# Reception guide robot with a portrait screen

**Who and why**
- We build service robots for hotels, clinics and offices and sell them through dealers, who install and repair them.
- Receptions need a robot that greets visitors, answers speech and touch, and leads them to a room. It carries nothing.
- It should read as a friendly figure with a face and arms.

**Volume and cost**
- 1,000 a year for five years.
- Works cost under €4,000, tooling share included.

**Size and mass**
- At most 1.7 m high and 650 mm wide.
- Turns on the spot within a 900 mm circle.
- Under 55 kg, so two people can lift it.

**Screen**
- 21.5 inch touch screen, upright.
- Touch controls no higher than 1,200 mm, for seated visitors.
- Screen unit mounts by VESA 100 (M4 on a 100 mm square), so dealers can exchange it.

**Driving**
- 1 m/s on hard indoor floors.
- Ramps of 1:12 and door thresholds of 15 mm.
- 8 hours' mixed use on a charge. It finds its own charger and is full within 12 hours.

**Safety**
- Stops from full speed within 0.5 m on a level floor, also when power fails.
- Stands still on a 1:12 ramp without power; staff can free it and push it aside.
- A 40 N push at 1.3 m must not overturn it.
- Notices downward steps before it reaches them, and table tops before its upper body does.
- The stop button works without software, and still works if one contact fails.

**Environment and service**
- Dry indoor halls, 10 to 35 °C, wiped daily.
- A dealer changes the battery with hand tools and touches no circuit board.

# The design

## What the hall asks of the base

The mass estimate is 42 kg. I work wheel and brake loads for 48 kg (470 N), so a build up to that mass is covered.

- Ramp: 470 N / 12 = 39 N along the slope.
- Speed: 1 m/s on a 140 mm tyre is 136 rpm.
- Push: 40 N at 1.3 m is 52 N m.
- Energy: 62 W standing, plus 36 W for the third of the time that it drives, is 74 W. Eight hours take 592 Wh.

## Choices that set the layout

| Question | Chosen | Alternative | Why it loses |
|---|---|---|---|
| Support | Two sprung drive wheels on the centre line, four castors, eight skids | Two drive wheels and one castor | At the 650 mm limit, with wheels 290 mm to each side and the castor 240 mm behind, no point is more than 105 mm inside the tipping lines: 412 N × 0.105 / 1.3 = 33 N |
| Drive | Hub motors | Gearmotors | Two 150 mm units take 300 of the 335 mm between the tyres, where the column stands |
| Frame | Column of two aluminium profiles | Load-bearing shells | Opening the back for the battery would remove half the structure |
| Arms and head | Fixed pose | Powered joints | Four motors, reducers and brakes for arms that carry nothing |
| Skin | Injection-moulded ABS | Thermoformed sheet | Skirt, waist and chest have 28 screw points, which would be bonded on: 28,000 a year |

The base is 558 mm across. The hands reach furthest from the centre, about 385 mm, so the turning circle is about 770 mm.

## Keeping two tyres on the floor

With fixed wheels, the castors would lift the tyres about 6 mm at the foot of a 1:12 ramp and 8 mm on a 15 mm threshold. Each hub motor therefore hangs in a milled swing arm that lets the tyre drop 13 mm and rise 10 mm. Rubber stops end the travel.

The arm turns on a 10 mm shoulder screw in two plastic bushes. Its spring has a rate of 3.5 N/mm and is compressed 18 mm: 63 N. With about 34 N of wheel, each tyre carries about 100 N.

The pivot lies 83 mm ahead of the axle and 50 mm up. A newton of forward drive therefore adds 50/83 = 0.6 N of tyre load, and a newton of braking removes as much.

| Wheel torque | N m |
|---|---|
| 1:12 ramp: 39 N × 0.07 m / 2 | 1.4 |
| 15 mm threshold: about 170 N, estimated | 6 |
| Motor, rated / peak | 4 / 10 |

A steel clamp presses on the axle's flat with four M4 screws. At 3 N m they give about 15 kN; over the flat's 4.5 mm half width that resists 67 N m.

## Stopping and standing

Each hub has a spring-applied brake of 2.5 N m. Together they give 2 × 2.5 / 0.07 = 71 N, against 39 N on the ramp. From 1 m/s, 71 N stops 48 kg in 0.34 m, and 50 ms of delay adds 0.05 m. The tyres then need a grip of 71 / (200 − 43) = 0.45.

One contact of the stop button drops the drive relay; the other drops the motor relays. Either also drops the brakes. A release button on the back lifts them while it is held in.

The skids stand 243 mm from the centre and 17 mm above the floor, 2 mm clear of a 15 mm threshold. With the castors trailing, they catch the robot after about 9 degrees of tilt forwards or sideways and about 14 degrees backwards.

## Screen, column and senses

The screen's centre is 1,057 mm high and leans back 19 degrees. Two steel brackets join its VESA holes to plates on the column.

The uprights are 20 × 40 mm profile, 1,175 mm long. A 40 N push at 1.3 m gives each about 22 N m above the column foot. Even with a third of the solid bar's modulus, 1,780 mm³, the stress is 12 MPa; sideways, across the 20 mm depth, it is at most 25 MPa. The alloy yields at about 170 MPa. Spring pins set the heights of shelves, torso plates and shoulder beam, so the shells meet without adjustment.

The lidar looks through a slot in the base. Cliff sensors watch the floor 0.44 m ahead of the front castors and 0.5 m astern. One depth camera looks down from the screen's lower edge; another looks over the screen from the face, for table tops.

## Pieces, materials and processes

| Pieces | Material | Process | What it asks of the shape |
|---|---|---|---|
| Body, head, arm and screen shells | ABS, 2.5 to 3.5 mm | Injection moulding, paint | Draft; bosses and wells along the pull |
| Face window and light guides | Polycarbonate | Injection moulding | Gates on hidden faces |
| Base plate, deck | S235, 5 and 3 mm | Laser, powder coat | Flat, with tapped holes or pressed-in nuts |
| Column foot, beam, castor mounts, axle clamps | S235 | Laser, bending for the foot, zinc | Bend radius of one thickness |
| Torso plates, screen brackets, battery tray | DC01 | Laser and bend, zinc | Tabs clear of each other when flat |
| Shelves, sensor and head brackets | 5052 aluminium | Laser and bend | Same bends |
| Uprights | 6063 profile | Saw, drill, tap | One section throughout |
| Swing arms | 6061 aluminium | Milling | Profile, axle seat and bush bore from one side |
| Posts, pivot blocks, shoulder bars | 6061 aluminium | Turning or sawing | Plain stock sections |
| Skids, dock block | Acetal | Turning; sawing | Plain stock sections |

The moulds are spread over 5,000 robots; the share that each bears isn't costed yet. Left and right arms share their shells, which saves four moulds for the arm halves alone.

## Bought units and wiring

Hub motors, castors, two-channel driver, computers, display, lidar, cameras and sensors are bought. The battery holds 25.9 V × 26 Ah = 673 Wh; nine tenths of it last 8.2 hours.

The 12 V supply runs up the left side of the column, the network and camera cables up the right. Six inline plug pairs let the front skirt, screen, chest back and rear skirt come away.

## Building and opening it

1. Fit castors, skids, posts and the wheels on their arms to the base plate, then dock contacts, battery tray and lidar.
2. Close the base with its shells, stand the wheel springs on the arms and screw the deck down; add boards, column and harnesses.
3. Hang the side panels and front shells, then the bench-built screen and arms.
4. Add neck and head; close chest and waist; fit the battery, then the rear skirt.

To change the battery, a dealer removes six skirt screws, the skirt's charging plug, the pack's two plugs and two thumb screws. The pack lifts 75 mm and comes out backwards.

## Check against the brief

- **Height, width, turning circle:** met; 1,530, 558 and about 770 mm against 1,700, 650 and 900 mm.
- **Mass:** to be weighed; estimate 42 kg, loads worked for 48 kg.
- **Screen size, VESA 100:** met; 21.5 inches, and four M4 inserts on a 100 mm square.
- **Controls below 1,200 mm:** met only in the lower four fifths of the picture; software must keep them there.
- **1 m/s, 1:12 ramp:** met by calculation; 150 W at 4 N m is 358 rpm against 136, and the ramp takes 1.4 N m of the rated 4.
- **15 mm threshold:** to be tested forwards, slowly, at a grip of about 0.55. Missed backwards, and open: it reverses only to dock, so the buyer must be asked whether dealers may be bound to place the charger where no threshold crosses that run. If not, the swing arms' pivots must change.
- **8 hours:** to be tested; 8.2 hours by calculation with a new pack, which leaves almost nothing for ageing. At four fifths of its capacity it lasts about 6.5 hours, so a larger pack or a lower draw must be worked out.
- **Self-docking:** to be tested. **Charge in 12 hours:** met by calculation only with the computers off; 26 Ah at 3 A then takes about 9 hours, so software must switch them off at the dock.
- **Stop in 0.5 m:** to be tested; 0.39 m by calculation, also when power fails, as springs apply the brakes. Down a 1:12 ramp it takes 0.8 m, so software must slow it there; from 0.6 m/s it takes 0.3 m.
- **Standing on a ramp:** met, 71 N against 39 N; facing downhill, the tyres need a grip of 39 / (200 − 23) = 0.22. **Freeing it:** met with the battery switched on or a charger plugged in; missed without either: staff then push against 71 N, and must do so below about 0.4 m or the robot rocks. A small reserve battery must feed the release button when the pack is flat; lifting both brakes takes 2 × 0.33 A × 25.9 V = 17 W, and its size and charging are to be worked out.
- **40 N push:** missed from the front and from behind by calculation, and to be tested. With the centre of gravity taken 0.5 m up, 412 N × (0.217 − 0.078) / 1.3 = 44 N overturns it sideways. Pushed backwards after driving forwards, it meets its skids later, and there 412 N × (0.236 − 0.127) / 1.3 = 35 N is enough. Pushed forwards after reversing to dock, it takes only 412 N × (0.247 − 0.145) / 1.3 = 32 N. About 25 N already rocks it onto its skids. Castors, skids and rim must move outwards within the 650 mm limit, and the cliff sensors' aim as far with them; this takes larger base shells and more of the tyres' drop on ramps. How far is to be worked out with the castors turned either way and the swing onto the skids counted.
- **Steps and table tops:** to be tested. There is no contact bumper behind these sensors. A contact strip round the base, open where the charger touches, must cut the drive through both stop channels; as the hands reach past the rim, the speed and push allowed near people are to be worked out too.
- **Stop button:** met in the wiring, with two separate channels and no software; to be tested with each contact bridged in turn.
- **Indoor use:** running at 10 and 35 °C is to be tested. Daily wiping isn't shown yet: the paint and the polycarbonate must be tested with the cleaners that clinics and hotels use. The wheel bearings have the only seals.
- **Battery change:** met; a screwdriver for the six skirt screws, the rest by hand, and none of the plugs sits on a circuit board.
- **€4,000:** not costed; parts, moulds and labour must be priced before release. Fixed arms, direct drive, shared arm shells and stock sections serve it.

The model below doesn't have the wider stance, the contact strip or the reserve battery yet. I hold back its release until all three are drawn in, the open sums and the buyer's answer are in, and the tests named above are passed.

design.py (build123d, millimetres) builds the pieces and their assembly, and ends with product, the parts list, where each made piece names the folder of its shop programs. Its other words: bodies: what moves as one, the first standing still; joins: how the copies of a body hold; joints: a tree, each at 0 in the pose drawn; stops: copies that meet at the end of a range; rolls: how it runs on the floor; springs: their two ends; order: each copy with the way it comes from, and how far; show: about six seconds of the product at work; along: threaded on before the wire is fixed; yearly: how many are made in a year; spec: the ratings, loads, sizes and flows of such a product; drives: what moves each axis; harnesses: wires and cables with their ends, holds and runs, cut to length. Part 1 of 4:

FILE: design.py
"""Reception and guide robot: a sprung two-wheel base, a profile column, a 21.5 inch portrait screen and a moulded body with posed arms and head."""
import math
from bisect import bisect
from dataclasses import dataclass, field
from functools import cache, cached_property
from itertools import accumulate, pairwise

from build123d import *

# ---------------------------------------------------------------- sizes: mouldings
BODY_WALL, WALL, THIN_WALL = 3.5, 3, 2.5
DRAFT, SHUT_OFF = 1, 3  # of walls, and of notches on whose sides cavity and core meet
SEAM, TIER_SEAM = 0.25, 0.5  # each shell stops this short of its parting, and of its seam with the tier above or below
LAP, LAP_PLAY = 4, 0.2  # half laps between front and rear shells
RIB_H, RIB_T = 10, 2
INLAY, BOND = 1.4, 0.05  # bonded panels and their glue line
WELL_FLOOR = 2.5
SHELL_SCREW, SMALL_SCREW = 4.2, 2.9  # thread-forming

# ---------------------------------------------------------------- sizes: base
BASE_R, HEM_R = 279, 272
CLEARANCE, BASE_SEAM, SLOT_FLOOR, HEM = 42, 74, 118, 145  # heights
SLOT_BACK = ((45, -158), (225, -70), (300, -8))  # back wall of the lidar slot, left half
TOP_OPENING = ((40, -137), (214, -52), (300, 19))
TOP_OPENING_R, RING_OPENING_R = 247, 236
GATE_RELIEF = 14  # holes in the deck, over the stubs of the base shell's two gates
LIDAR_Y, LIDAR_D, LIDAR_Z, LIDAR_H = -218, 76, 102, 41
RANGE_ANGLES, RANGE_Z, RANGE_SLOT = (-45, 0, 45), 60, (28, 6)
RANGE_BACK_R, RANGE_EARS, ASTERN = 257, 37, (168, -168)  # two more sensors look astern
RANGE_BEARINGS = RANGE_ANGLES + ASTERN
CLIFF_BODY, CLIFF_SPLAY, CLIFF_SEAT = (24, 13, 13), 12, 11  # four sensors on the deck watch the floor 0.44 m ahead of the castors and 0.5 m astern
CLIFF_FRONT, CLIFF_REAR = ((116, -106), 10, 20), ((128, 180), 32, 23)  # their brackets' place and rise, and the dip of the beam
CLIFF_PORT, CLIFF_WINDOW = (32, 44, 0, 80), (136, 182, 30, 16)  # the beams pass the deck into the lidar slot, and the rear skirt
SKID_R, SKID_BEARINGS = 243, [s * a for s in (1, -1) for a in (15, 55, 108, 157)]  # anti-tip skids under the rim
SKID_D, SKID_GAP, SKID_CHAMFER = 30, 17, 3  # they clear a 15 mm threshold
RING_BOSS_R, RING_BOSS_ANGLES = 246, (8, 65, 117, 180, -117, -65, -8)
RING_HOLE = 5.3  # for M4, with room for the ring's shrinkage to scatter
SHELL_BOSSES = [(s * x, y) for s in (1, -1) for x, y in ((80, -128), (255, 25), (140, 214))]
STRIP_R, STRIP_W, STRIP_H, STRIP_FEED = 263, 6, 3, (261.5, 122)  # light ring, and the radius and bearing of its lead
DOCK_W, DOCK_H, DOCK_Y, DOCK_PITCH = 72, 24, (238, 276), 44
BEACON, BEACON_Y, BEACON_BOLTS = (DOCK_W, 20, 10), 265, 24  # receiver of the dock's infrared beams

# ---------------------------------------------------------------- sizes: body. Rows: height, half width, front, back, fullness
BODY_ROWS = ((135, 273, -275, 274, 2), (180, 262, -269, 260, 2), (263, 236, -256, 228, 2), (340, 218, -245, 202, 2), (422, 203, -234, 180, 2),
             (546, 184, -213, 152, 2), (680, 165, -188, 124, 2), (750, 155, -174, 109, 2), (820, 141, -157, 87, 2), (865, 126, -146, 67, 2),
             (915, 103, -135, 51, 2), (970, 89, -128, 54, 2), (1045, 104, -127, 87, 2), (1103, 119, -124, 113, 2.1), (1170, 137, -109, 140, 2.2),
             (1228, 145, -84, 156, 2.2), (1272, 128, -59, 144, 2.2), (1296, 105, -46, 124, 2.1), (1308, 78, -36, 98, 2))
HIP_PARTING, CHEST_PARTING = (8, -0.055), (-288, 0.26)  # y at the floor, and its rise with height
HIP_SEAM, WAIST_SEAM, COLLAR_SEAM = (834, 0.3), (972, 0.6), (1254, 0.42)  # height at y = 0, and its rise toward the back
SKIRT_LAPS, WAIST_LAPS = ((147, 194, 241), (759, 788, 817)), ((828, 865, 902, 939),)  # heights at which the laps begin, change over and end
CHEST_LAPS = ((954, 1000, 1046, 1096), (1196, 1230, 1264))
HATCH = ((752, 0), (744, 22), (722, 44), (669, 76), (539, 110), (395, 134), (300, 143), (263, 135), (250, 112), (248, 60), (248, 0))  # height, reach from the parting
HATCH_CHANNEL = 9  # the sunk band round each side panel
HATCH_FLANGE, HATCH_PLAY = 9, 0.4  # the panel's rim runs on this far behind both skirt halves
GRILLE_Z, GRILLE_RINGS, GRILLE_PITCH, GRILLE_HOLE = 597, 7, 8.8, 3
SONAR_Z, SONAR_PITCH, SONAR_D, SONAR_FIELD = 465, 23, 16, (52, 27, 1)
SONAR_Y, SONAR_EARS = -212, 60
SPEAKER_Y, SPEAKER_D, SPEAKER_DEPTH, SPEAKER_EARS = -168, 140, 50, 160
BUTTON_AT = (0, -168, 763)
BUTTON_SEAT = 27  # flat for the button's nut, where the wall leans in behind it
STOP_AT, SOCKET_AT, SWITCH_AT = (0, 152, 1224), (0, 176, 422), (0, 204, 276)
RELEASE_AT = (0, 127, 1150)  # held in, this button lifts the wheel brakes
SWITCH_RIM, SWITCH_CUT, SWITCH_DEPTH, SWITCH_TABS, SWITCH_TILT = (31, 25, 2.2), (28.7, 22), 17, (10, 9), 8  # tabs: pitch and length
SKIRT_RIBS = (((-232, 158), (232, 158)), ((100, 166), (100, 770)), ((-100, 166), (-100, 770)))  # from and to, in x and z
VENTS = [(s * 50, 196 + 12 * k) for s in (1, -1) for k in range(5)] + [(s * 36, 760 + 12 * k) for s in (1, -1) for k in range(3)]
NECK_Y, NECK_D, NECK_FOOT_D, NECK_FOOT, NECK_TOP = 29, 100, 126, BODY_ROWS[-1][0], 1398

# Where the shells meet the frame: x (both sides), y, z
SKIRT_FRONT_FIX = ((70, -218, 316), (74, -144, 716), (195, -154, 176))  # lower shelf, upper shelf, hem; a driver passes outside the column
SKIRT_REAR_FIX = ((70, 178, 316), (50, 90, 716), (165, 178, 176))
WAIST_FRONT_FIX, WAIST_REAR_FIX = ((78, -108, 845), (78, -92, 880)), ((27, 34, 875), (27, 16, 930))
CHEST_FRONT_FIX, CHEST_REAR_FIX = ((27, -90, 990), (78, -66, 1180)), ((27, 46, 1040), (78, 108, 1200))
HATCH_PEGS = ((190, -64, 318), (190, 46, 318), (136, -53, 718), (136, -9, 718))
PEG_D, PEG_SHOULDER = 8.8, 15  # it squeezes its grommet's wall by a fifth, and its shoulder seats on the grommet
COLLAR_FIX = (32, NECK_Y + 10, 1278)

# ---------------------------------------------------------------- sizes: head. Rows: y, half width, chin, crown, fullness
HEAD_ROWS = ((-80, 14, 1404, 1437, 2.3), (-78, 44, 1370, 1471, 2.5), (-73, 69, 1341, 1500, 2.7), (-63, 81, 1331, 1514, 2.65), (-35, 86, 1328, 1523, 2.5),
             (29, 90, 1325, 1530, 2.5), (70, 88, 1337, 1529, 2.4), (110, 81, 1360, 1525, 2.3), (150, 64, 1390, 1515, 2.2), (176, 40, 1420, 1498, 2),
             (187, 12, 1449, 1473, 2))
FACE_Z, FACE_W, FACE_H = 1419, 144, 167
GATE_FLAT = (FACE_W / 2 - 0.1, -71, FACE_Z + 12)  # a flat on the window's edge keeps the stub of its gate off the recess
EYE_X, EYE_Z, EYE_R, MOUTH_Z, MOUTH_R = 32, 1426, 13, 1378, 18
GUIDE_W, GUIDE_BACK, GUIDE_WEB = 4.4, -64, 2.5  # the light guide of eyes and mouth: its arcs' width
HEAD_CAMERA, HEAD_CAMERA_BOLTS = (60, 16, 14), 44  # depth camera behind the face window
BROW_Z, BROW_DIP, BROW_SEAT = 1476, 40, 9  # its flange: root, lean, and the camera's place on it
BROW_WINDOW = (1461.5, 62, 31)  # its opening in the light mask: level, width, height
EAR_Y, EAR_Z, EAR_R, EAR_ARC, EAR_W = 66, 1442, 35, 62, 4
EAR_BACK, HEAD_LAPS = 72, (-140, -84, -28, 28, 84, 140)  # the laps in degrees from the crown
FACE_BOARD_Y, FACE_BOARD_FIX = -62, [(s * 42, z) for s in (1, -1) for z in (1372, 1456)]
HEAD_FRONT_FIX, HEAD_REAR_FIX = ((62, -48, 1418), (46, -48, 1478)), ((22, 134, 1460), (22, 134, 1420))

# ---------------------------------------------------------------- sizes: arms. Rows: along the limb, half width, inner, outer, fullness
UPPER_ROWS = ((-53, 5, -4, 4, 2), (-47, 19, -12, 12, 2.1), (-30, 34, -21, 21, 2.3), (0, 44, -28, 31, 2.5), (50, 47, -30, 41, 2.5), (100, 49, -26, 44, 2.5),
              (160, 49, -21, 39, 2.5), (220, 45, -15, 30, 2.5), (270, 37, -12, 21, 2.4), (298, 24, -9, 13, 2.2), (310, 6, -4, 4, 2))
FORE_ROWS = ((-31, 6, -4, 4, 2), (-24, 20, -8, 8, 2.2), (0, 33, -13, 13, 2.4), (55, 46, -16, 17, 2.4), (130, 54, -17, 18, 2.4), (205, 52, -17, 17, 2.4),
             (270, 43, -15, 15, 2.4), (308, 27, -10, 10, 2.2), (322, 7, -4, 4, 2))
SHOULDER, UPPER_SPREAD, UPPER_SWING, UPPER_LENGTH = (185, 16, 1160), 13, 18, 270
FORE_SPREAD, FORE_SWING = -5, 54
ELBOW_D, ELBOW_LENGTH = 36, 35
CUFF_D, CUFF_LENGTH = 79, 82
UPPER_PANEL, FORE_PANEL = (166, 126, 34), (112, 89, 37)  # middle, half length, half width
CORE_T, ARM_BOLTS, ARM_FLOOR = 6, 20, 4
UPPER_FIX, FORE_FIX = ((62, 24), (62, -24), (222, 0)), ((70, 0), (210, 0), (255, 0))
PALM_LUG, PALM_LUG_D, PALM_LUG_TOP = 170, 18, 24  # on the inner side of each hand
BAR_W, BAR_H, BAR_LENGTH, BAR_BOLTS = 20, 30, 164, (108, 153)

# ---------------------------------------------------------------- sizes: screen
SCREEN_AT, SCREEN_LEAN = (0, -201, 1057), 19
BEZEL_W, BEZEL_H, BEZEL_R, BEZEL_DEPTH = 314, 522, 9, 22
PICTURE_W, PICTURE_H = 270, 478
DISPLAY_W, DISPLAY_H, DISPLAY_T = 292, 496, 12  # 21.5 inch panel with its touch glass
CAMERA_Y, MICROPHONES = 253, (-52.5, -17.5, 17.5, 52.5)  # microphone ports
COVER_Z, HUMP_W, HUMP_H, HUMP_Z = -17.5, 210, 300, -44
BEZEL_FIX = [(sx * x, sy * y) for sx in (1, -1) for sy in (1, -1) for x, y in ((149.7, 110), (120, 252))]
VESA = 100  # VESA MIS-D 100, M4
INSERT_HOLE, INSERT_LENGTH = 5.6, 8  # heat-set insert M4, 6.3 over its knurl
FLOOR_CAMERA, FLOOR_CAMERA_Y, FLOOR_CAMERA_BOLTS = (60, 22, 16), -244, 44  # behind the screen's lower edge
PORT_W, PORT_H = 72, 32  # opening for the screen's plugs
YOKE_Z = (1018, 1078)

# ---------------------------------------------------------------- sizes: chassis and frame
PLATE_R, PLATE_Z, PLATE_T = 256, 70, 5
PLATE_TOP = PLATE_Z + PLATE_T
DECK_R, DECK_T = 264, 3
DECK_TOP = HEM + DECK_T
POSTS, POST_D = [(s * x, y) for s in (1, -1) for x, y in ((196, 98), (62, -104))], 16
WHEEL_D, WHEEL_W, TRACK, AXLE_D, AXLE_FLAT, AXLE_END = 140, 45, 380, 15, 6, 124
BRAKE_CAP_D, BRAKE_CAP_END = 84, 40  # the hub's cover over its brake, from the middle of the tread
CASTORS = [(s * x, y) for x, y in ((108, -164), (132, 145)) for s in (1, -1)]  # as far out as their sweep inside the light ring allows
CASTOR_D, CASTOR_W, CASTOR_H, CASTOR_TRAIL, CASTOR_HOLES = 75, 25, 100, 24, 48
CASTOR_SWEEP, CASTOR_PORT = 126, 96  # their openings in the lower ring and the base plate; a castor comes out downward through both
MOUNT_T, MOUNT_POSTS, SPACER_D = 4, ((58, 0), (-20, 54), (-20, -54)), 12  # each hangs from a mount on three spacers; x runs outward
SWING_X, SWING_W, PIVOT_Y, PIVOT_Z = 144, 27.7, -83, 50  # a newton of forward drive puts 0.6 N more on the tyre
DROOP, BUMP = 9, 7  # degrees: the tyre drops 13 and rises 10; the foot of a 1:12 ramp takes 6.5, a 15 mm threshold 8.2
EYE_WALL, SEAT_Z = 11, 90  # radius of the arm round its pivot; its spring seat, over the axle
TAIL_Y, TAIL_Z, BUMP_Y, DROOP_Y = (30, 58), (98.6, 114), 36, 46  # the arm's tail, and the rubber stops above and below it
CLAMP_BOLTS, CLAMP_T, CLAMP_SCREW = (16, 24), 8, 4  # class 8.8 screws at 3 N m, close beside the axle
BLOCK_W, BLOCK_L, BLOCK_H, BLOCK_BOLTS = 25, 34, 30, 22
BLOCK_FACE = SWING_X - 15
PIVOT_SEAT = 10  # the pivot screw's shoulder stands this deep in its block
# 100 N at each tyre; the castors keep the other 270 N. Brakes and driver stop it with 71 N, at 1.5 m/s2; the rear castors would lift at 2.
SPRING_D, SPRING_WIRE, SPRING_COILS, SPRING_FREE = 26, 2.2, 5, 73
BUFFER_D, BUFFER_H = 20, 15
LIDAR_POSTS, LIDAR_BOLTS, RANGE_BOLTS, DOCK_BOLTS = (88, 36), 40, (12, 247), (12, 246)
FOOT_BOLTS, FOOT_BOLTS_Z = (30, -60), (168, 210)
BATTERY, BATTERY_Y, TRAY_T, TRAY_BOLT = (190, 176, 62), 116, 1.5, (110, 56)
HANDLE, BATTERY_LIFT = (110, 25, 8), 75  # lifted so far by its handle, the pack passes out over the deck's rear edge
STRAP_W, STRAP_BOLT, PAD, PAD_X = 64, 110, (30, 60, 13), 75  # the strap squeezes two foam pads onto the pack by a quarter
UPRIGHT_X, UPRIGHT_Y, UPRIGHT_TOP = 50, -20, 1250  # 20 x 40 profile, slot 6
SLOT_LIP, SLOT_DEPTH = 1.8, 6.5
SLOTS_Y, COLUMN_X = (UPRIGHT_Y - 10, UPRIGHT_Y + 10), UPRIGHT_X + 10
SHEET, BEAM_T = 2, 6
CLINCH = {3: (4.2, 6.3, 1.5), 4: (5.4, 7.9, 2), 5: (6.4, 8.7, 2), 6: (8.7, 11, 4)}  # self-clinching nuts: hole, body, height
SQUEEZE = 1  # the display's foam pads are this much thicker than their gaps
LOWER_SHELF, UPPER_SHELF, SHELF_LUG = 298, 698, 22
PIN_D, PIN_LENGTH, TORSO_PIN_Z = 3, 24, 990  # spring pins in the uprights set the height of all that the column carries
HEM_BOLTS = (12, 24)  # from the face of a hem bracket
TORSO_BOLTS_Z, BEAM_Z, BEAM_BOLTS_Z, YOKE_BOLTS = (870, 1205), (1092, 1166), (1101, 1157), ((22, 1030), (22, 1066))
POST_NECK_D, POST_BORE, POST_BOLTS = 40, 20, 30

# ---------------------------------------------------------------- sizes: electrics
BOARD_T, STANDOFF_H, STANDOFF_D = 1.6, 10, {3: 4.2, 4: 7.1}
POWER_BOARD, POWER_AT, POWER_H = (180, 100), (186, 14), 16  # over the left wheel, clear of the battery bay
CONTROL_BOARD, CONTROL_Y = (120, 66), -143  # clear of the hole through which the lidar lifts out
BRAKE_BOARD, BRAKE_AT = (56, 50), (96, -54)
FACE_BOARD, FACE_BOARD_Z = (100, 112), 1408
DRIVER, DRIVER_HOLES, DRIVER_AT, DRIVER_H = (150, 97, 31), (140, 60), (-184, 15), 12  # over the right wheel
COMPUTER, COMPUTER_Y, COMPUTER_HOLES = (136, 110, 40), 98, (152, 80)
DECK_PORTS, PORT_D = ((88, 0), (-88, 0), (0, -92), (137, 144), (-137, 144)), 25
BATTERY_SOCKET, THERMISTOR_SOCKET, EARTH_AT = (84, 160), (84, 182), (-48, 220)
TABLET_BOARD, TABLET_Z, TABLET_HOLES = (135, 90), -20, (120, 76)
LINK = {"+5V": "red", "GND": "black", "ENABLE": "orange", "ON": "white", "ARM": "yellow", "FILL": "green", "RUN1": "brown", "RUN2": "brown", "DOCKED": "violet",
        "GLOW": "blue", "LEVEL": "grey", "BUS": "grey", "NTC": "white", "KEY": "blue", "BRAKE": "violet"}  # pins and wires from the power board to the control board

# ---------------------------------------------------------------- modelling aids
LOW, HIGH = (Align.CENTER, Align.CENTER, Align.MIN), (Align.CENTER, Align.CENTER, Align.MAX)
SIDES = (1, -1)  # the robot's left (+x) and right
UPRIGHT = Plane((0, 0, 0), (0, 0, 1), (0, 1, 0))  # rows run up z, their low and high are y
FACING = Plane((0, 0, 0), (0, 1, 0), (0, 0, 1))  # rows run back along y, their low and high are z


def tan(degrees):
    return math.tan(math.radians(degrees))


@cache
def faired(rows):
    """Many rows on curves that pass through the given ones and never overshoot them."""
    steps = [math.hypot(b[0] - a[0], max(abs(v - u) for u, v in zip(a[1:4], b[1:4]))) for a, b in pairwise(rows)]
    rates = [[(v - u) / h for u, v in zip(a, b)] for (a, b), h in zip(pairwise(rows), steps)]
    slopes = [rates[0], *([2 * p * q / (p + q) if p * q > 0 else 0 for p, q in zip(a, b)] for a, b in pairwise(rates)), rates[-1]]
    out = []
    for k, h in enumerate(steps):
        for t in (i / math.ceil(4 * h) for i in range(math.ceil(4 * h))):
            out.append([(1 + 2 * t) * (1 - t) ** 2 * a + t * (1 - t) ** 2 * h * p + t * t * (3 - 2 * t) * b + t * t * (t - 1) * h * q
                        for a, b, p, q in zip(rows[k], rows[k + 1], slopes[k], slopes[k + 1])])
    return out + [list(rows[-1])]


def row_at(rows, x, wall=0):
    """The row (x, half width, low, high, fullness) at x, of the skin or of the face that lies wall under it."""
    fine = faired(rows)
    k = min(max(bisect(fine, [x]), 1), len(fine) - 1)
    t = (x - fine[k - 1][0]) / (fine[k][0] - fine[k - 1][0])
    row = [a + t * (b - a) for a, b in zip(fine[k - 1], fine[k])]
    near = [(r, math.sqrt(max(wall ** 2 - (r[0] - x) ** 2, 0))) for r in [row, *fine] if abs(r[0] - x) <= wall + 1e-6]
    return x, min(r[1] - d for r, d in near), max(r[2] + d for r, d in near), min(r[3] - d for r, d in near), row[4]


def section(x, half, low, high, power, mid, side):
    """A superellipse across X that is widest at height mid."""
    edges = []
    for top in (high, low):
        turns = [k * math.pi / 400 for k in range(401)]
        fine = [(half * math.copysign(abs(math.cos(t)) ** (2 / power), math.cos(t)), mid + (top - mid) * round(math.sin(t), 9) ** (2 / power)) for t in turns]
        run = [0, *accumulate(math.dist(a, b) for a, b in pairwise(fine))]
        spots = [(bisect(run, s := run[-1] * k / 14) - 1, s) for k in range(1, 14)]
        inner = [[u + (v - u) * (s - run[i]) / (run[i + 1] - run[i]) for u, v in zip(fine[i], fine[i + 1])] for i, s in spots]
        ways = [Vector(0, 0, way * math.copysign(run[-1] / 14, top - mid)) for way in (1, -1)]
        edges.append(Edge.make_spline([Vector(x, *p) for p in (fine[0], *inner, fine[-1])], ways, parameters=list(range(15)), scale=False))
    return Wire([edges[side < 0], Edge.make_line((x, -half, mid), (x, half, mid))] if side else edges)


@dataclass(frozen=True)
class Skin:
    """A smooth, symmetric outer form. Its widest line is straight: mid at x = 0, rising by lean. Without a mid it lies halfway between low and high."""
    rows: tuple
    mid: float = 0
    lean: float = 0

    def parting(self, x):
        return sum(row_at(self.rows, x)[2:4]) / 2 if self.mid is None else self.mid + self.lean * x

    def height(self, x, y, side, wall=0):
        """Where the skin, or the face wall under it, lies over the point x, y."""
        _, half, low, high, power = row_at(self.rows, x, wall)
        return self.parting(x) + ((high if side > 0 else low) - self.parting(x)) * (1 - abs(y / half) ** power) ** (1 / power)

    def width(self, x, z, wall=0):
        """The half width at x and height z."""
        _, half, low, high, power = row_at(self.rows, x, wall)
        mid = self.parting(x)
        return half * (1 - ((z - mid) / ((high if z > mid else low) - mid)) ** power) ** (1 / power)

    def body(self, wall=0, side=0, start=None, end=None, at=Plane.XY):
        """The solid from start to end; an end that is left out is the skin's own, closed one."""
        first, last = self.rows[0][0] if start is None else start, self.rows[-1][0] if end is None else end
        run = [first, *(r[0] for r in faired(self.rows) if first < r[0] < last), last]
        a, b = first + (wall if start is None else -bool(wall)), last - (wall if end is None else -bool(wall))
        count = min(max(len(run) // 32, 12), 40)
        stations = [a + (run[round(k * (len(run) - 1) / count)] - first) * (b - a) / (last - first) for k in range(count + 1)]
        return Solid.make_loft([at * section(*row_at(self.rows, x, wall), self.parting(x), side) for x in stations])


def beyond(point, normal, gap=0):
    """All that lies past a plane, beginning gap before it."""
    plane = Plane(Vector(point) - Vector(normal).normalized() * gap, z_dir=normal)
    return Solid.make_box(4000, 4000, 2000, plane.shift_origin(plane.from_local_coords((-2000, -2000))))


def pin(start, way, length, d, draft=0.0):
    """A round pin that is d across at its start and widens by the draft."""
    plane = Plane(start, z_dir=way)
    return Solid.make_cone(d / 2, d / 2 + length * tan(draft), length, plane) if draft else Solid.make_cylinder(d / 2, length, plane)


def oval(a, b, power=2.0, egg=0.0):
    """A closed outline with half axes a and b; egg makes it wider toward +x."""
    turns = [(math.cos(t), math.sin(t)) for t in (k * math.pi / 16 for k in range(32))]
    rim = [(c / (r := (abs(c) ** power + abs(s) ** power) ** (1 / power)), s / r) for c, s in turns]
    return Wire([Edge.make_spline([Vector(a * u, b * v * (1 + egg * u)) for u, v in rim], periodic=True)])


def oblong(w, h, r):
    """A closed rectangle with round corners."""
    outline = Wire.make_rect(w, h)
    return outline.fillet_2d(r, outline.vertices())


def tapered(plane, length, near, far):
    """A drafted prism from the outline near, on the plane, to the outline far."""
    return Solid.make_loft([plane * near, plane.offset(length) * far], ruled=True)


def slot(plane, length, w, h, r, draft=1.0):
    """A drafted oblong prism that is w by h on the plane."""
    more = length * tan(draft)
    return tapered(plane, length, oblong(w, h, r), oblong(w + 2 * more, h + 2 * more, r + more))


def rounded(shape, radius, end):
    """The shape with its lowest (end = 0) or highest (-1) edges rounded."""
    return shape.fillet(radius, shape.edges().group_by(Axis.Z)[end])


def blended(body, boss, radius):
    """Both as one, with a fillet where the boss leaves the body."""
    whole = (body + boss).solid()
    return whole.fillet(radius, new_edges(body, boss, combined=whole))


def less(shape, *tools):
    for tool in tools:
        shape = Part(shape.solids()) - tool
    return Part(shape.solids())


@dataclass
class Moulding:
    """A moulded shell: outer less room, drawn from its mould along pull."""
    outer: Solid
    room: Solid
    pull: tuple
    rim: list  # what trims it from the core's side
    windows: list = field(default_factory=list)  # what trims, recesses or pierces it from the show side
    bosses: list = field(default_factory=list)  # what stands in the room
    pilots: list = field(default_factory=list)  # blind holes in the bosses
    lips: list = field(default_factory=list)  # tongues that stand on the rim
    slides: list = field(default_factory=list)  # openings across the pull
    drilled: list = field(default_factory=list)  # holes made after moulding
    patch: Solid = None  # a panel is only what lies inside this

    @cached_property
    def hollow(self):
        room = less(self.room, self.bosses) if self.bosses else self.room
        return room + self.pilots if self.pilots else room

    def part(self):
        with BuildPart() as shell:
            add(self.outer)
            if self.patch:
                add(self.patch, mode=Mode.INTERSECT)
            for tool in (*self.rim, self.hollow, *self.windows, *self.slides, *self.drilled):
                add(tool, mode=Mode.SUBTRACT)
            if self.lips:
                add(self.lips)
        return shell.part

    def lap(self, edge, wall, stations):
        """Half laps along the seam edge(station, depth under the skin). The tongue changes from front shell to rear shell at each station, so neither edge can pass the other."""
        pull, half = Vector(self.pull), wall / 2

        def strip(start, end, *outlines):
            def outline(lift, *depths):
                a, b = ([edge(start + (end - start) * k / 10, depth) + pull * lift for k in range(11)] for depth in depths)
                return Wire([Edge.make_spline(a), Edge.make_line(a[-1], b[-1]), Edge.make_spline(b[::-1]), Edge.make_line(b[0], a[0])])
            return Solid.make_loft([outline(*o) for o in outlines], ruled=True)

        for k, (a, b) in enumerate(pairwise(stations)):
            if k % 2 == (pull.Y > 0):
                self.lips.append(strip(a + 2, b - 2, (1, half + LAP_PLAY / 2, wall - 0.2), (-LAP, half + LAP_PLAY, wall - 0.3)))
            else:
                self.rim.append(strip(a + 1, b - 1, (-1, half - LAP_PLAY / 2, wall + 2), (LAP + 0.5, half, wall + 2)))

    def rib(self, skin, start, end):
        """A rib on the inside of a body shell, from start to end as seen along the pull."""
        pull, a, b = Vector(self.pull), Vector(start[0], 0, start[1]), Vector(end[0], 0, end[1])
        across = (b - a).normalized().cross(pull)
        roots = [p + (0, skin.height(p.Z, p.X, pull.Y, BODY_WALL), 0) for p in (a + (b - a) * (k / 16) for k in range(17))]
        corners = ((RIB_T / 2, 2), (0.4 * RIB_T, -RIB_H), (-0.4 * RIB_T, -RIB_H), (-RIB_T / 2, 2))
        self.bosses.append(Solid.make_loft([Wire.make_polygon([root + across * u + pull * v for u, v in corners]) for root in roots]))

    def screw_boss(self, tip, length, screw=SHELL_SCREW):
        """A boss from its tip to the wall, with the pilot hole of a thread-forming screw cored down to the wall."""
        self.bosses.append(pin(tip, self.pull, length + 12, 1.95 * screw, 0.6))
        self.pilots.append(pin(Vector(tip) - Vector(self.pull), self.pull, length + 1.2, 0.8 * screw, -0.5))

    def well(self, tip, length, d=9.4, bore=4.6, floor=WELL_FLOOR):
        """A sunk well whose floor, at tip, takes a screw or a panel fitting from outside."""
        tip, pull = Vector(tip), Vector(self.pull)
        self.bosses.append(pin(tip, pull, length + 18, d + 3.6, DRAFT))
        sunk = pin(tip + pull * floor, pull, length + 18, d, DRAFT)
        self.windows.append(sunk + pin(tip - pull, pull, floor + 2, bore, DRAFT) if bore else sunk)

    def hole(self, under, d, length=14):
        """A cored hole that starts in the room, at under."""
        return pin(under, self.pull, length, d, DRAFT)


def both(points):
    """Each point and its mirror image."""
    return [(s * x, *rest) for x, *rest in points for s in SIDES]


def grid(w, h, x=0, y=0):
    return [(x + sx * w / 2, y + sy * h / 2) for sx in SIDES for sy in SIDES]


def bearing(r, degrees):
    """x and y at a radius, and an angle from straight ahead toward the left."""
    return r * math.sin(math.radians(degrees)), -r * math.cos(math.radians(degrees))


def spot(point, out=(0, 0, 1), along=None):
    """A place whose z points out."""
    return (Plane(point, along, out) if along else Plane(point, z_dir=out)).location


# ---------------------------------------------------------------- skins and frames
HIP, CHEST, HEAD = Skin(BODY_ROWS, *HIP_PARTING), Skin(BODY_ROWS, *CHEST_PARTING), Skin(HEAD_ROWS, None)
UPPER, FORE = Skin(UPPER_ROWS), Skin(FORE_ROWS)
SCREEN = Pos(SCREEN_AT) * Rot(90 - SCREEN_LEAN, 0, 0)  # z toward the visitor, y up the screen


def hanging(point, side, spread):
    """A frame with z outward, rising by spread, and x down."""
    c, s = math.cos(math.radians(spread)), math.sin(math.radians(spread))
    return spot(point, (side * c, 0, s), (side * s, 0, -c))


SHOULDERS = {s: hanging((s * SHOULDER[0], *SHOULDER[1:]), s, UPPER_SPREAD) for s in SIDES}
UPPER_ARMS = {s: SHOULDERS[s] * Rot(0, 0, -s * UPPER_SWING) for s in SIDES}
ELBOWS = {s: hanging((UPPER_ARMS[s] * Pos(UPPER_LENGTH, 0, -CORE_T / 2)).position, s, FORE_SPREAD) * Pos(0, 0, -ELBOW_LENGTH) for s in SIDES}
FOREARMS = {s: ELBOWS[s] * Pos(0, 0, -CORE_T / 2) * Rot(0, 0, -s * FORE_SWING) for s in SIDES}
ELBOW_MITRE = Pos(0, 0, ELBOW_LENGTH) * Rot(0, FORE_SPREAD - UPPER_SPREAD, 0)


# ---------------------------------------------------------------- base shells
def turned(curve, *corners):
    """A solid of revolution: a fair curve through (r, z) points, closed by straight lines."""
    with BuildPart() as solid:
        with BuildSketch(Plane.XZ):
            with BuildLine():
                Spline(*curve)
                Polyline(curve[-1], *corners, curve[0])
            make_face()
        revolve(axis=Axis.Z)
    return solid.part.rotate(Axis.Z, 77)


def range_slot(angle, length=40):
    """A range sensor's window, cored from straight ahead or astern."""
    c = math.cos(math.radians(angle))
    return slot(Plane((*bearing(BASE_R - 3, angle), RANGE_Z), (1, 0, 0), (0, -c, 0)).offset(-20), length, RANGE_SLOT[0] * abs(c), RANGE_SLOT[1], 2.5)


def lower_ring():
    w = BODY_WALL
    outer = turned([(BASE_R - 13, CLEARANCE), (BASE_R - 6, CLEARANCE + 5), (BASE_R - 1.5, RANGE_Z), (BASE_R, BASE_SEAM + 2)], (0, BASE_SEAM + 2), (0, CLEARANCE))
    room = turned([(BASE_R - 14, CLEARANCE + w), (BASE_R - 9, CLEARANCE + 7), (BASE_R - 5, RANGE_Z + 0.5), (BASE_R - w, BASE_SEAM + 3)], (0, BASE_SEAM + 3), (0, CLEARANCE + w))
    m = Moulding(outer, room, (0, 0, -1), [beyond((0, 0, BASE_SEAM), (0, 0, 1))], slides=[range_slot(a) for a in RANGE_BEARINGS])
    access = both([(LIDAR_BOLTS / 2, LIDAR_Y - LIDAR_BOLTS / 2 + 2, 14)])  # to the lidar's front screws
    m.rim += [pin((x, y, CLEARANCE), UP, w + 1, d, DRAFT) for x, y, d in
              ((0, 0, 2 * RING_OPENING_R), (*bearing(*STRIP_FEED), 7), *sized(CASTORS, CASTOR_SWEEP), *sized(SKIDS, SKID_D + 3), *access)]
    for a in RING_BOSS_ANGLES:
        m.well((*bearing(RING_BOSS_R, a), PLATE_Z), PLATE_Z - CLEARANCE - w, bore=RING_HOLE)
    return m


def wedge(line, back, z0, z1):
    """What lies ahead of a symmetric V line, set back by back, with draft on its wall."""
    def outline(z, dy):
        half = [(x, y + dy, z) for x, y in line] + [(line[-1][0], -400, z)]
        return Wire.make_polygon(half + [(-x, y, z) for x, y, z in reversed(half)])
    return Solid.make_loft([outline(z0, back), outline(z1, back + (z1 - z0) * tan(2 * DRAFT))], ruled=True)


def base_shell():
    def level(shape, z):
        return shape.edges().filter_by_position(Axis.Z, z - 0.01, z + 0.01).sort_by(SortBy.LENGTH)
    w = BODY_WALL
    curve = [(BASE_R, BASE_SEAM - 2), (BASE_R - 1, 97), (BASE_R - 3, SLOT_FLOOR), (HEM_R, HEM)]
    outer = turned(curve, (0, HEM), (0, BASE_SEAM - 2)) - rounded(wedge(SLOT_BACK, 0, SLOT_FLOOR, HEM + 5), w / 2, 0)
    outer = outer.solid().fillet(3, [level(outer, SLOT_FLOOR)[-1]])
    outer = outer.chamfer(2.5, None, [e for e in level(outer, HEM) if 20 < e.length < 300])  # top of the slot's back wall
    room = turned([(BASE_R - w, BASE_SEAM - 3), *((r - w, z) for r, z in curve[1:3]), (HEM_R - 3, HEM - w)], (0, HEM - w), (0, BASE_SEAM - 3))
    room -= rounded(wedge(SLOT_BACK, w, SLOT_FLOOR - w, HEM + 5), 1.5 * w, 0)
    room = room.solid().fillet(w / 2, [level(room, SLOT_FLOOR - w)[-1], *level(room, HEM - w)])
    dock = slot(Plane((0, BASE_R, PLATE_TOP + DOCK_H + BEACON[2] + 0.5), (1, 0, 0), (0, 0, -1)), 50, DOCK_W + 1, 40, 1, SHUT_OFF)
    m = Moulding(outer, room, (0, 0, 1), [beyond((0, 0, BASE_SEAM), (0, 0, -1)), dock])
    m.rim.append(pin((0, 0, HEM), DOWN, w + 1, 2 * TOP_OPENING_R, DRAFT) - wedge(TOP_OPENING, 0, HEM + 10, HEM - 8))
    m.windows.append(m.hole((0, LIDAR_Y, SLOT_FLOOR - 6), LIDAR_D + 2))
    for x, y in SHELL_BOSSES:  # screwed from above, through the deck
        m.bosses.append(pin((x, y, HEM - 12), m.pull, 11, 8.2, DRAFT))
        m.windows.append(pin((x, y, HEM - 13), m.pull, 15, 3.15, 0.5))
    return m


# ---------------------------------------------------------------- skirt, waist, chest
def past_seam(seam, up):
    """What lies above (up = 1) or below a slanted seam."""
    return beyond((0, 0, seam[0]), (0, -up * seam[1], up), TIER_SEAM)


def half_shell(skin, side, span, seams, fixings, laps):
    """The front (side = -1) or rear half of the body over span. The front is screwed from inside, the rear through wells."""
    m = Moulding(skin.body(0, side, *span, UPRIGHT), skin.body(BODY_WALL, side, *span, UPRIGHT), (0, side, 0),
                 [beyond((0, skin.mid, 0), (0, -side, side * skin.lean), SEAM)])
    for seam, up in seams:
        (m.rim if up == side else m.windows).append(past_seam(seam, up))
    for x, y, z in both(fixings):
        (m.well if side > 0 else m.screw_boss)((x, y, z), abs(skin.height(z, x, side, BODY_WALL) - y))
    for s in SIDES:
        for stations in laps:
            m.lap(lambda z, depth: Vector(s * row_at(skin.rows, z, depth)[1], skin.parting(z), z), BODY_WALL, stations)
    return m


def hatch(side, more=0):
    """The side panel's outline, drawn through the skirt along x."""
    def outline(x, grow):
        rim = [Vector(x, HIP.parting(z) + s * reach, z) for s, points in ((1, HATCH[:-1]), (-1, HATCH[:0:-1])) for z, reach in points]
        out = [(b - a).cross(Vector(-1, 0, 0)).normalized() for a, b in zip(rim[-1:] + rim, rim[1:] + rim[:1])]
        return Wire([Edge.make_spline([p + n * grow for p, n in zip(rim, out)], periodic=True)])
    return Solid.make_loft([outline(side * 100, more + 1.2), outline(side * 260, more - 1.2)], ruled=True)


def skirt(side, fixings):
    m = half_shell(HIP, side, (HEM - 7, 875), [(HIP_SEAM, 1)], fixings, SKIRT_LAPS)
    m.rim += [beyond((0, 0, HEM), (0, 0, -1), TIER_SEAM), *(hatch(s, HATCH_CHANNEL / 2) for s in SIDES)]
    for start, end in SKIRT_RIBS:
        m.rib(HIP, start, end)
    return m


def skirt_front():
    m = skirt(-1, SKIRT_FRONT_FIX)
    grille = [(0, 0)] + [bearing(GRILLE_PITCH * ring, 60 * k / ring) for ring in range(1, GRILLE_RINGS + 1) for k in range(6 * ring)]
    m.windows.append([m.hole((x, HIP.height(GRILLE_Z + z, x, -1) + 5.5, GRILLE_Z + z), GRILLE_HOLE, 7) for x, z in grille])
    duct = (0, SPEAKER_Y, GRILLE_Z)
    m.bosses.append(pin(duct, m.pull, 50, SPEAKER_D - 5, 0.6) - pin(duct, m.pull, 50, SPEAKER_D - 8, -0.6))
    for x, y, z in both([(SPEAKER_EARS / 2, SPEAKER_Y, GRILLE_Z)]):
        m.screw_boss((x, y, z), y - HIP.height(z, x, -1, BODY_WALL))
    for x, y, z in both([(SONAR_EARS / 2, SONAR_Y, SONAR_Z)]):
        m.screw_boss((x, y, z), y - HIP.height(z, x, -1, BODY_WALL), SMALL_SCREW)
    w, h, sunk = SONAR_FIELD
    surround = slot(Plane((0, SONAR_Y - 8, SONAR_Z), (1, 0, 0), m.pull), 14, w, h, h / 2 - 1)
    m.windows.append(less(surround, HIP.body(sunk, -1, SONAR_Z - 40, SONAR_Z + 40, UPRIGHT)))
    seat = Vector(BUTTON_AT) + (0, WALL, 0)
    m.well(seat, 0, 25, 19.2, WALL)  # 19 mm panel button
    m.pilots.append(pin(seat, BACK, 4, BUTTON_SEAT, DRAFT))
    m.drilled = [pin((x, SONAR_Y, SONAR_Z), m.pull, 30, SONAR_D + 0.5) for x in (SONAR_PITCH / 2, -SONAR_PITCH / 2)]
    return m


def skirt_rear():
    m = skirt(1, SKIRT_REAR_FIX)
    m.windows.append([slot(Plane((x, HIP.height(z, x, 1) - 14, z), (1, 0, 0), m.pull), 24, 50, 4, 1.8) for x, z in VENTS])
    m.windows.append([slot(Plane((x, HIP.height(z, x, 1) - 22, z), (1, 0, 0), m.pull), 40, w, h, 3) for x, z, w, h in both([CLIFF_WINDOW])])
    m.well(Vector(SOCKET_AT) - (0, WALL, 0), 0, 22, 0, WALL)
    mouth = Plane(SWITCH_AT, (1, 0, 0), m.pull).offset(1)  # the main switch stays on the frame, sunk against knocks
    m.bosses.append(slot(mouth, 32, SWITCH_RIM[0] + 9, SWITCH_RIM[1] + 9, 5))
    m.windows.append(slot(mouth.offset(-1), 34, SWITCH_RIM[0] + 5, SWITCH_RIM[1] + 5, 3))
    m.drilled = [pin(Vector(SOCKET_AT) - (0, 5, 0), m.pull, 10, 12.2)]  # M12 charging socket
    return m


def side_panel(side):
    """Its rim steps in and runs on behind the skirt halves, which trap it; the pegs' shoulders hold it flush."""
    def under(depth):
        return HIP.body(depth, 0, HATCH[-1][0] - 60, HATCH[0][0] + 60, UPRIGHT)
    step, edge = BODY_WALL + HATCH_PLAY, HATCH_CHANNEL / 2
    outer = under(step) + (under(0) & hatch(side, -edge))
    room = under(step + WALL) + (under(BODY_WALL) & hatch(side, -edge - THIN_WALL))
    m = Moulding(outer, room, (side, 0, 0), [], patch=hatch(side, edge + HATCH_FLANGE))
    for x, y, z in HATCH_PEGS:  # hollow pegs that push into grommets
        tip = Vector(side * (x - 8), y, z)
        length = HIP.width(z, y, BODY_WALL) - x + 8
        shoulder = slot(Plane((side * (x + RUBBER_GROMMET_F), y, z), (0, 0, 1), m.pull), length, PEG_SHOULDER, 1.6, 0.5, 0.6)
        m.bosses.append(pin(tip + (2 * side, 0, 0), m.pull, length + 8, PEG_D, 0.6) + pin(tip + (2 * side, 0, 0), (-side, 0, 0), 2, PEG_D, -15) + shoulder)
        m.pilots.append(pin(tip - m.pull, m.pull, length + 1.2, PEG_D - 3.6, -0.5))
    return m


def waist(side):
    return half_shell(HIP, side, (770, 1030), [(HIP_SEAM, -1), (WAIST_SEAM, 1)], WAIST_REAR_FIX if side > 0 else WAIST_FRONT_FIX, WAIST_LAPS)


def chest(side):
    m = half_shell(CHEST, side, (880, NECK_FOOT - 1.5), [(WAIST_SEAM, -1), (COLLAR_SEAM, 1)], CHEST_REAR_FIX if side > 0 else CHEST_FRONT_FIX, CHEST_LAPS)
    r = CUFF_D / 2 + 0.3
    mouth = r + 40 * tan(SHUT_OFF)
    for s in SIDES:  # armholes, open toward the parting
        with BuildPart() as armhole:
            with BuildSketch(Plane(SHOULDERS[s]).offset(-20)):
                with BuildLine():
                    way = s * side
                    ThreePointArc((-r, way), (0, way * r), (r, way))
                    Polyline((r, way), (mouth, -way * 40), (-mouth, -way * 40), (-r, way))
                make_face()
            extrude(amount=-CUFF_LENGTH)
        m.rim.append(armhole.part)
    if side < 0:  # the screen's yoke and cables pass here
        ahead = lambda x, z: Plane((x, -85, z), (1, 0, 0), m.pull)
        m.windows += [slot(ahead(s * (COLUMN_X + 1.5 * SHEET), sum(YOKE_Z) / 2), 40, 6, YOKE_Z[1] - YOKE_Z[0] + 4, 2) for s in SIDES]
        m.windows.append(slot(ahead(0, 1030), 50, PORT_W + 4, 52, 8))
    else:
        m.well(Vector(STOP_AT) - (0, WALL, 0), 0, 36, 22.3, WALL)  # 22 mm stop button
        m.well(Vector(RELEASE_AT) - (0, WALL, 0), 0, 25, 19.2, WALL)  # 19 mm panel button
    return m


def collar():
    m = Moulding(CHEST.body(0, 0, 1165, None, UPRIGHT), CHEST.body(WALL, 0, 1165, None, UPRIGHT), (0, 0, 1), [past_seam(COLLAR_SEAM, -1)])
    m.windows.append(m.hole((0, NECK_Y, NECK_FOOT - 6), POST_NECK_D + 1))
    for point in both([COLLAR_FIX]):
        m.well(point, NECK_FOOT - point[2] - 12, 7.4, 3.4)
    return m


def neck():
    r, foot = NECK_D / 2, NECK_FOOT_D / 2

    def horn(w, low):
        with BuildPart() as solid:
            with BuildSketch(Plane.XZ):
                with BuildLine():
                    RadiusArc((foot - 1.6 * w, NECK_FOOT + (0 if w else 1.5)), (r - w, NECK_FOOT + 24), 28 + w)
                    Polyline((r - w, NECK_FOOT + 24), (r - w - 2, NECK_TOP - w), (0, NECK_TOP - w), (0, low), (foot - 1.6 * w + 0.2, low),
                             (foot - 1.6 * w, NECK_FOOT + (0 if w else 1.5)))
                make_face()
            revolve(axis=Axis.Z)
            fillet(solid.edges().sort_by(Axis.Z)[-1], 1.5 * WALL - w)
        return solid.part
    m = Moulding(horn(0, NECK_FOOT - 2), horn(WALL, NECK_FOOT - 3), (0, 0, 1), [beyond((0, 0, NECK_FOOT), (0, 0, -1))])
    m.windows += [m.hole((x, y, NECK_TOP - 5), d, 7) for x, y, d in ((0, 0, POST_BORE), *both([(POST_BOLTS / 2, 0, 4.5)]))]
    return m


# ---------------------------------------------------------------- head
def face_outline(more=0):
    return tapered(Plane((0, -50, FACE_Z), (0, 0, 1), (0, -1, 0)), 40, *(oval(FACE_H / 2 + g, FACE_W / 2 + g, 2.7, 0.04) for g in more))


def arc_slot(plane, length, r, middle, half, widths):
    """A drafted, round-ended slot along an arc that reaches half degrees to each side of middle."""
    def outline(w):
        at = lambda radius, a: Vector(radius, 0).rotate(Axis.Z, middle + a)
        tip = lambda s: at(r, s * half) + at(w / 2, s * (half + 90))
        return Wire([Edge.make_three_point_arc(*points) for s in SIDES for points in
                     ([at(r + s * w / 2, s * a) for a in (-half, 0, half)], (at(r + s * w / 2, s * half), tip(s), at(r - s * w / 2, s * half)))])
    return tapered(plane, length, *map(outline, widths))


def ear(side, widths, length=24):
    return arc_slot(Plane((side * (EAR_BACK - 2), EAR_Y, EAR_Z), (0, 1, 0), (side, 0, 0)), length, EAR_R, 0, EAR_ARC, widths)


def face_arcs(y, length, taper):
    """Both eyes and the mouth, drawn forward from y; they widen by taper."""
    ahead, widths = lambda x, z: Plane((x, y, z), (1, 0, 0), (0, -1, 0)), (GUIDE_W, GUIDE_W + taper)
    return [*(arc_slot(ahead(s * EYE_X, EYE_Z), length, EYE_R, 90, 80, widths) for s in SIDES), arc_slot(ahead(0, MOUTH_Z), length, MOUTH_R, -90, 40, widths)]


def head_seam(degrees, depth):
    """A point of the head's seam, at an angle from the crown and a depth under the skin."""
    _, half, low, high, power = row_at(HEAD_ROWS, NECK_Y, depth)
    u, v = math.sin(math.radians(degrees)), math.cos(math.radians(degrees))
    r = (abs(u) ** power + abs(v) ** power) ** (1 / power)
    return Vector(half * u / r, NECK_Y, (low + high) / 2 + (high - low) / 2 * v / r)


def head_half(side):
    span = (None, NECK_Y + 12) if side < 0 else (NECK_Y - 12, None)
    throat = pin((0, NECK_Y + side, NECK_FOOT), (0, 0, 1), 62, NECK_D + 2)
    m = Moulding(HEAD.body(0, 0, *span, FACING), HEAD.body(WALL, 0, *span, FACING), (0, side, 0), [beyond((0, NECK_Y, 0), (0, -side, 0), SEAM), throat])
    m.lap(head_seam, WALL, HEAD_LAPS)
    return m


def head_front():
    m = head_half(-1)
    m.windows.append(less(face_outline((-0.1, 0.6)), HEAD.body(INLAY + BOND, 0, None, -40, FACING)))
    m.windows += [*face_arcs(-72, 10, 0.3), slot(Plane((0, -68, BROW_WINDOW[0]), (1, 0, 0), m.pull), 14, *BROW_WINDOW[1:], 5)]  # light mask
    for x, y, z in both(HEAD_FRONT_FIX):
        m.screw_boss((x, y, z), reach(m, (x, y, z)))
    for x, z in FACE_BOARD_FIX:
        m.screw_boss((x, FACE_BOARD_Y, z), reach(m, (x, FACE_BOARD_Y, z)), SMALL_SCREW)
    return m

def head_rear():
    m = head_half(1)
    m.slides = [ear(s, (EAR_W + 0.2, EAR_W + 0.7)) for s in SIDES]
    for point in both(HEAD_REAR_FIX):
        m.well(point, reach(m, point))
    return m


def reach(m, point):
    """How far the wall is from a point in the room, along the pull."""
    return max((hit - Vector(point)).dot(Vector(m.pull)) for hit, _ in m.room.find_intersection_points(Axis(point, m.pull)))


def face_window():
    patch = less(face_outline((0.3, -0.4)), face_arcs(-74, 20, 0.7), beyond(GATE_FLAT, (1, -tan(DRAFT), 0)))
    return Moulding(HEAD.body(0, 0, None, -20, FACING), HEAD.body(INLAY, 0, None, -20, FACING), (0, -1, 0), [], patch=patch)


def face_light():
    """Three arcs on one web. They take the LEDs' light and spread it, and end flush with the face window."""
    x, top, low = EYE_X + EYE_R + GUIDE_W, EYE_Z + EYE_R + GUIDE_W, MOUTH_Z - MOUTH_R - GUIDE_W
    web = Plane.XZ.offset(-GUIDE_BACK - 1) * figure(symmetric([(MOUTH_R, low, 4), (x, EYE_Z - GUIDE_W, 4), (x, top, 10)]))
    patch = Solid.extrude_taper(web, (0, -GUIDE_WEB - 1, 0), 2 * DRAFT) + face_arcs(GUIDE_BACK - 1, 17, -0.4)
    return Moulding(HEAD.body(0, 0, None, -20, FACING), beyond((0, GUIDE_BACK, FACE_Z), (0, 1, 0)), (0, -1, 0), [], patch=patch)


def ear_light(side):
    return Moulding(HEAD.body(0, 0, NECK_Y - 12, None, FACING), beyond((side * EAR_BACK, EAR_Y, EAR_Z), (-side, 0, 0)), (side, 0, 0), [],
                    patch=ear(side, (EAR_W + 0.4, EAR_W - 0.1)))


# ---------------------------------------------------------------- arms; left and right share their shells
def panel_outline(panel, more):
    middle, a, b = panel
    return tapered(Plane((middle, 0, 3)), 45, *(oval(a + g, b + g, 2.3, 0.12) for g in more))


def limb_half(skin, side, fixings):
    """The outer half carries bosses, the inner one the wells; their screws clamp the core between them."""
    m = Moulding(skin.body(0, side), skin.body(WALL, side), (0, 0, side), [beyond((0, 0, 0), (0, 0, -side), SEAM)])
    for x, y in fixings:
        tip, length = (x, y, side * CORE_T / 2), abs(skin.height(x, y, side, WALL)) - CORE_T / 2
        if side > 0:
            m.screw_boss(tip, length)
        else:
            m.well(tip, length, floor=ARM_FLOOR)
    return m


def limb_outer(skin, fixings, panel):
    m = limb_half(skin, 1, fixings)
    m.windows.append(less(panel_outline(panel, (0.4, 1.1)), skin.body(INLAY + BOND, 1)))
    return m


def upper_arm_outer():
    return limb_outer(UPPER, UPPER_FIX, UPPER_PANEL)


def upper_arm_inner():
    m = limb_half(UPPER, -1, UPPER_FIX)
    m.outer = blended(m.outer, pin((0, 0, -4), m.pull, CUFF_LENGTH - 4, CUFF_D, -DRAFT), WALL / 2)
    m.room += pin((0, 0, -0.1), m.pull, CUFF_LENGTH - 0.1, CUFF_D - 2 * WALL, -DRAFT)
    m.windows.append(m.hole((UPPER_LENGTH - 2.5, 0, -3), ELBOW_D + 6))
    return m


def forearm_outer():
    m = limb_outer(FORE, FORE_FIX, FORE_PANEL)
    m.windows.append(m.hole((0, 0, 3), ELBOW_D + 0.6))
    return m


def forearm_inner():
    m = limb_half(FORE, -1, FORE_FIX)
    lug = pin((PALM_LUG, 0, -PALM_LUG_TOP), (0, 0, 1), 14, PALM_LUG_D, 2 * DRAFT)
    m.outer += lug.fillet(2.5, lug.edges().group_by(Axis.Z)[0])
    m.room += pin((PALM_LUG, 0, WALL - PALM_LUG_TOP), (0, 0, 1), 14, PALM_LUG_D - 2 * WALL, 2 * DRAFT)
    return m


def limb_panel(skin, panel):
    return Moulding(skin.body(0), skin.body(INLAY), (0, 0, 1), [], patch=panel_outline(panel, (0.3, -0.4)))


# ---------------------------------------------------------------- screen housing
def bezel():
    down = lambda z: Plane((0, 0, z), (1, 0, 0), (0, 0, -1))
    outer = slot(down(0), BEZEL_DEPTH + 2, BEZEL_W, BEZEL_H, BEZEL_R)
    outer = outer.fillet(2.5, outer.edges().group_by(Axis.Z)[-1])
    room = slot(down(-THIN_WALL), BEZEL_DEPTH + 2, BEZEL_W - 2 * THIN_WALL, BEZEL_H - 2 * THIN_WALL, BEZEL_R - THIN_WALL)
    m = Moulding(outer, rounded(room, THIN_WALL / 2, -1), (0, 0, 1), [beyond((0, 0, -BEZEL_DEPTH), (0, 0, -1))])
    m.windows += [slot(Plane.XY.offset(-3), 4, PICTURE_W - 1, PICTURE_H - 1, 1, 15), m.hole((0, CAMERA_Y, -THIN_WALL), 6, 5)]
    m.windows += [m.hole((x, -CAMERA_Y, -THIN_WALL), 1.5, 4) for x in MICROPHONES]
    for x, y in BEZEL_FIX:
        m.screw_boss((x, y, COVER_Z), -COVER_Z - THIN_WALL, SMALL_SCREW)
    return m


def screen_cover():
    up = lambda z: Plane.XY.offset(z)
    w, rim = THIN_WALL, 2 * THIN_WALL + 0.2
    plate = slot(up(COVER_Z - w), w + 2, BEZEL_W - rim, BEZEL_H - rim, BEZEL_R - w)
    outer = blended(plate, slot(up(HUMP_Z), COVER_Z - HUMP_Z - 1, HUMP_W, HUMP_H, 16, 25), w / 2)
    room = rounded(slot(up(HUMP_Z + w), COVER_Z - HUMP_Z + 2, HUMP_W - 3.2, HUMP_H - 3.2, 14.4, 25), w / 2, 0)
    m = Moulding(outer, room, (0, 0, -1), [beyond((0, 0, COVER_Z), (0, 0, 1))])
    behind = lambda x, y: Plane((x, y, HUMP_Z + 4), (1, 0, 0), m.pull)
    m.windows.append([slot(behind(0, 0), 6, PORT_W, PORT_H, 4), *(slot(behind(12 * k, s * 118), 6, 3, 36, 1.4) for k in range(-6, 7) for s in SIDES)])
    m.windows.append([m.hole((x, y, COVER_Z + 1), 3.3, 5) for x, y in BEZEL_FIX])
    for x, y in grid(VESA, VESA):  # seats of the brass inserts
        m.bosses.append(pin((x, y, HUMP_Z + 9), m.pull, 8, 2 * INSERT_HOLE + 1, DRAFT))
        m.windows += [pin((x, y, HUMP_Z + 10), m.pull, 12, INSERT_HOLE), pin((x, y, HUMP_Z + 1), m.pull, 2, INSERT_HOLE - 0.4, 30)]
    m.windows.append([m.hole((x, FLOOR_CAMERA_Y, COVER_Z + 1), d, 5) for x, d in ((0, 11), *both([(FLOOR_CAMERA_BOLTS / 2, 3.3)]))])
    return m


def make_lower_ring():
    return lower_ring().part()


def make_base_shell():
    return base_shell().part()


def make_skirt_front():
    return skirt_front().part()


def make_skirt_rear():
    return skirt_rear().part()


def make_left_side_panel():
    return side_panel(1).part()


def make_right_side_panel():
    return side_panel(-1).part()


def make_waist_front():
    return waist(-1).part()


def make_waist_rear():
    return waist(1).part()


def make_chest_front():
    return chest(-1).part()


def make_chest_rear():
    return chest(1).part()


def make_collar():
    return collar().part()


def make_neck():
    return neck().part()


def make_head_front():
    return head_front().part()


def make_head_rear():
    return head_rear().part()


def make_face_window():
    return face_window().part()


def make_face_light():
    return face_light().part()


def make_left_ear_light():
    return ear_light(1).part()


def make_right_ear_light():
    return ear_light(-1).part()


def make_upper_arm_outer():
    return upper_arm_outer().part()


def make_upper_arm_inner():
    return upper_arm_inner().part()


def make_upper_arm_panel():
    return limb_panel(UPPER, UPPER_PANEL).part()


def make_forearm_outer():
    return forearm_outer().part()


def make_forearm_inner():
    return forearm_inner().part()


def make_forearm_panel():
    return limb_panel(FORE, FORE_PANEL).part()


def make_bezel():
    return bezel().part()


def make_screen_cover():
    return screen_cover().part()


# ---------------------------------------------------------------- sheet pieces
def figure(corners):
    """A flat face: a disc of that radius, or a polygon of (x, y) and (x, y, corner radius)."""
    with BuildSketch(mode=Mode.PRIVATE) as sketch:
        if isinstance(corners, (int, float)):
            Circle(corners)
        else:
            turning = sum(a[0] * b[1] - a[1] * b[0] for a, b in pairwise([*corners, corners[0]]))
            Polygon(*[c[:2] for c in corners][::1 if turning > 0 else -1], align=None)
            for x, y, r in (c for c in corners if len(c) == 3):
                fillet(sketch.vertices().sort_by_distance((x, y))[0], r)
    return sketch.sketch.face()


def window(w, h, x=0, y=0, r=3):
    return [(x + sx * w / 2, y + sy * h / 2, r) for sx, sy in ((1, 1), (-1, 1), (-1, -1), (1, -1))]


def tab(w, length):
    return [(w / 2, 0), (w / 2, length, 3), (-w / 2, length, 3), (-w / 2, 0)]


def symmetric(half):
    return [*half, *((-x, *rest) for x, *rest in reversed(half))]


def sized(points, d):
    return [(x, y, d) for x, y in points]


@dataclass
class Blank:
    """One flat face of a sheet piece. A flange is (middle of its root, heading, angle, Blank); its own y runs away from the root."""
    outline: list
    holes: list = field(default_factory=list)
    taps: list = field(default_factory=list)
    windows: list = field(default_factory=list)
    flanges: list = field(default_factory=list)
    seats: list = field(default_factory=list)  # drilled for clinch standoffs
    nuts: list = field(default_factory=list)  # clinch nuts: x, y, thread, and 1 on the upper face or -1 on the lower

    def drilled(self):
        return self.seats + [(x, y, CLINCH[d][0]) for x, y, d, _ in self.nuts]

    def nut_places(self, t):
        for x, y, d, face in self.nuts:
            yield d, spot((x, y, t * (face > 0)), (0, 0, face))
        for flange, *_, place in self.folds(t):
            yield from ((d, place * at) for d, at in flange.nut_places(t))

    def face(self, holes):
        cuts = [figure(w) for w in self.windows] + [figure(d / 2).moved(Pos(x, y)) for x, y, d in holes]
        return (figure(self.outline) - cuts if cuts else figure(self.outline)).face()

    def folds(self, t):
        """Each flange with its root, its bend axis' height (the inner radius is one thickness) and its place once bent."""
        for at, heading, angle, flange in self.flanges:
            root, z = Pos(*at) * Rot(0, 0, heading - 90), 2 * t if angle > 0 else -t
            yield flange, angle, root, z, root * Pos(0, 0, z) * Rot(angle, 0, 0) * Pos(0, 0, -z)

    def tip(self, t):
        """The place of the face that the last flanges lead to."""
        for flange, *_, place in list(self.folds(t))[-1:]:
            return place * flange.tip(t)
        return Location()

    def solids(self, t):
        yield Solid.extrude(self.face(self.holes + self.taps + self.drilled()), (0, 0, t))
        for flange, angle, root, z, place in self.folds(t):
            a, b = flange.outline[0][0], flange.outline[-1][0]
            edge = Face(Wire.make_polygon([(a, 0, 0), (b, 0, 0), (b, 0, t), (a, 0, t)]))
            yield Solid.revolve(edge, abs(angle), Axis((0, 0, z), (angle, 0, 0))).moved(root)
            yield from (solid.moved(place) for solid in flange.solids(t))


def folded(blank, t):
    solids = list(blank.solids(t))
    with BuildPart() as piece:
        for solid in solids:
            add(solid)
    return piece.part


def range_frame(angle):
    """y points outward at this bearing."""
    return Rot(0, 0, angle + 180)
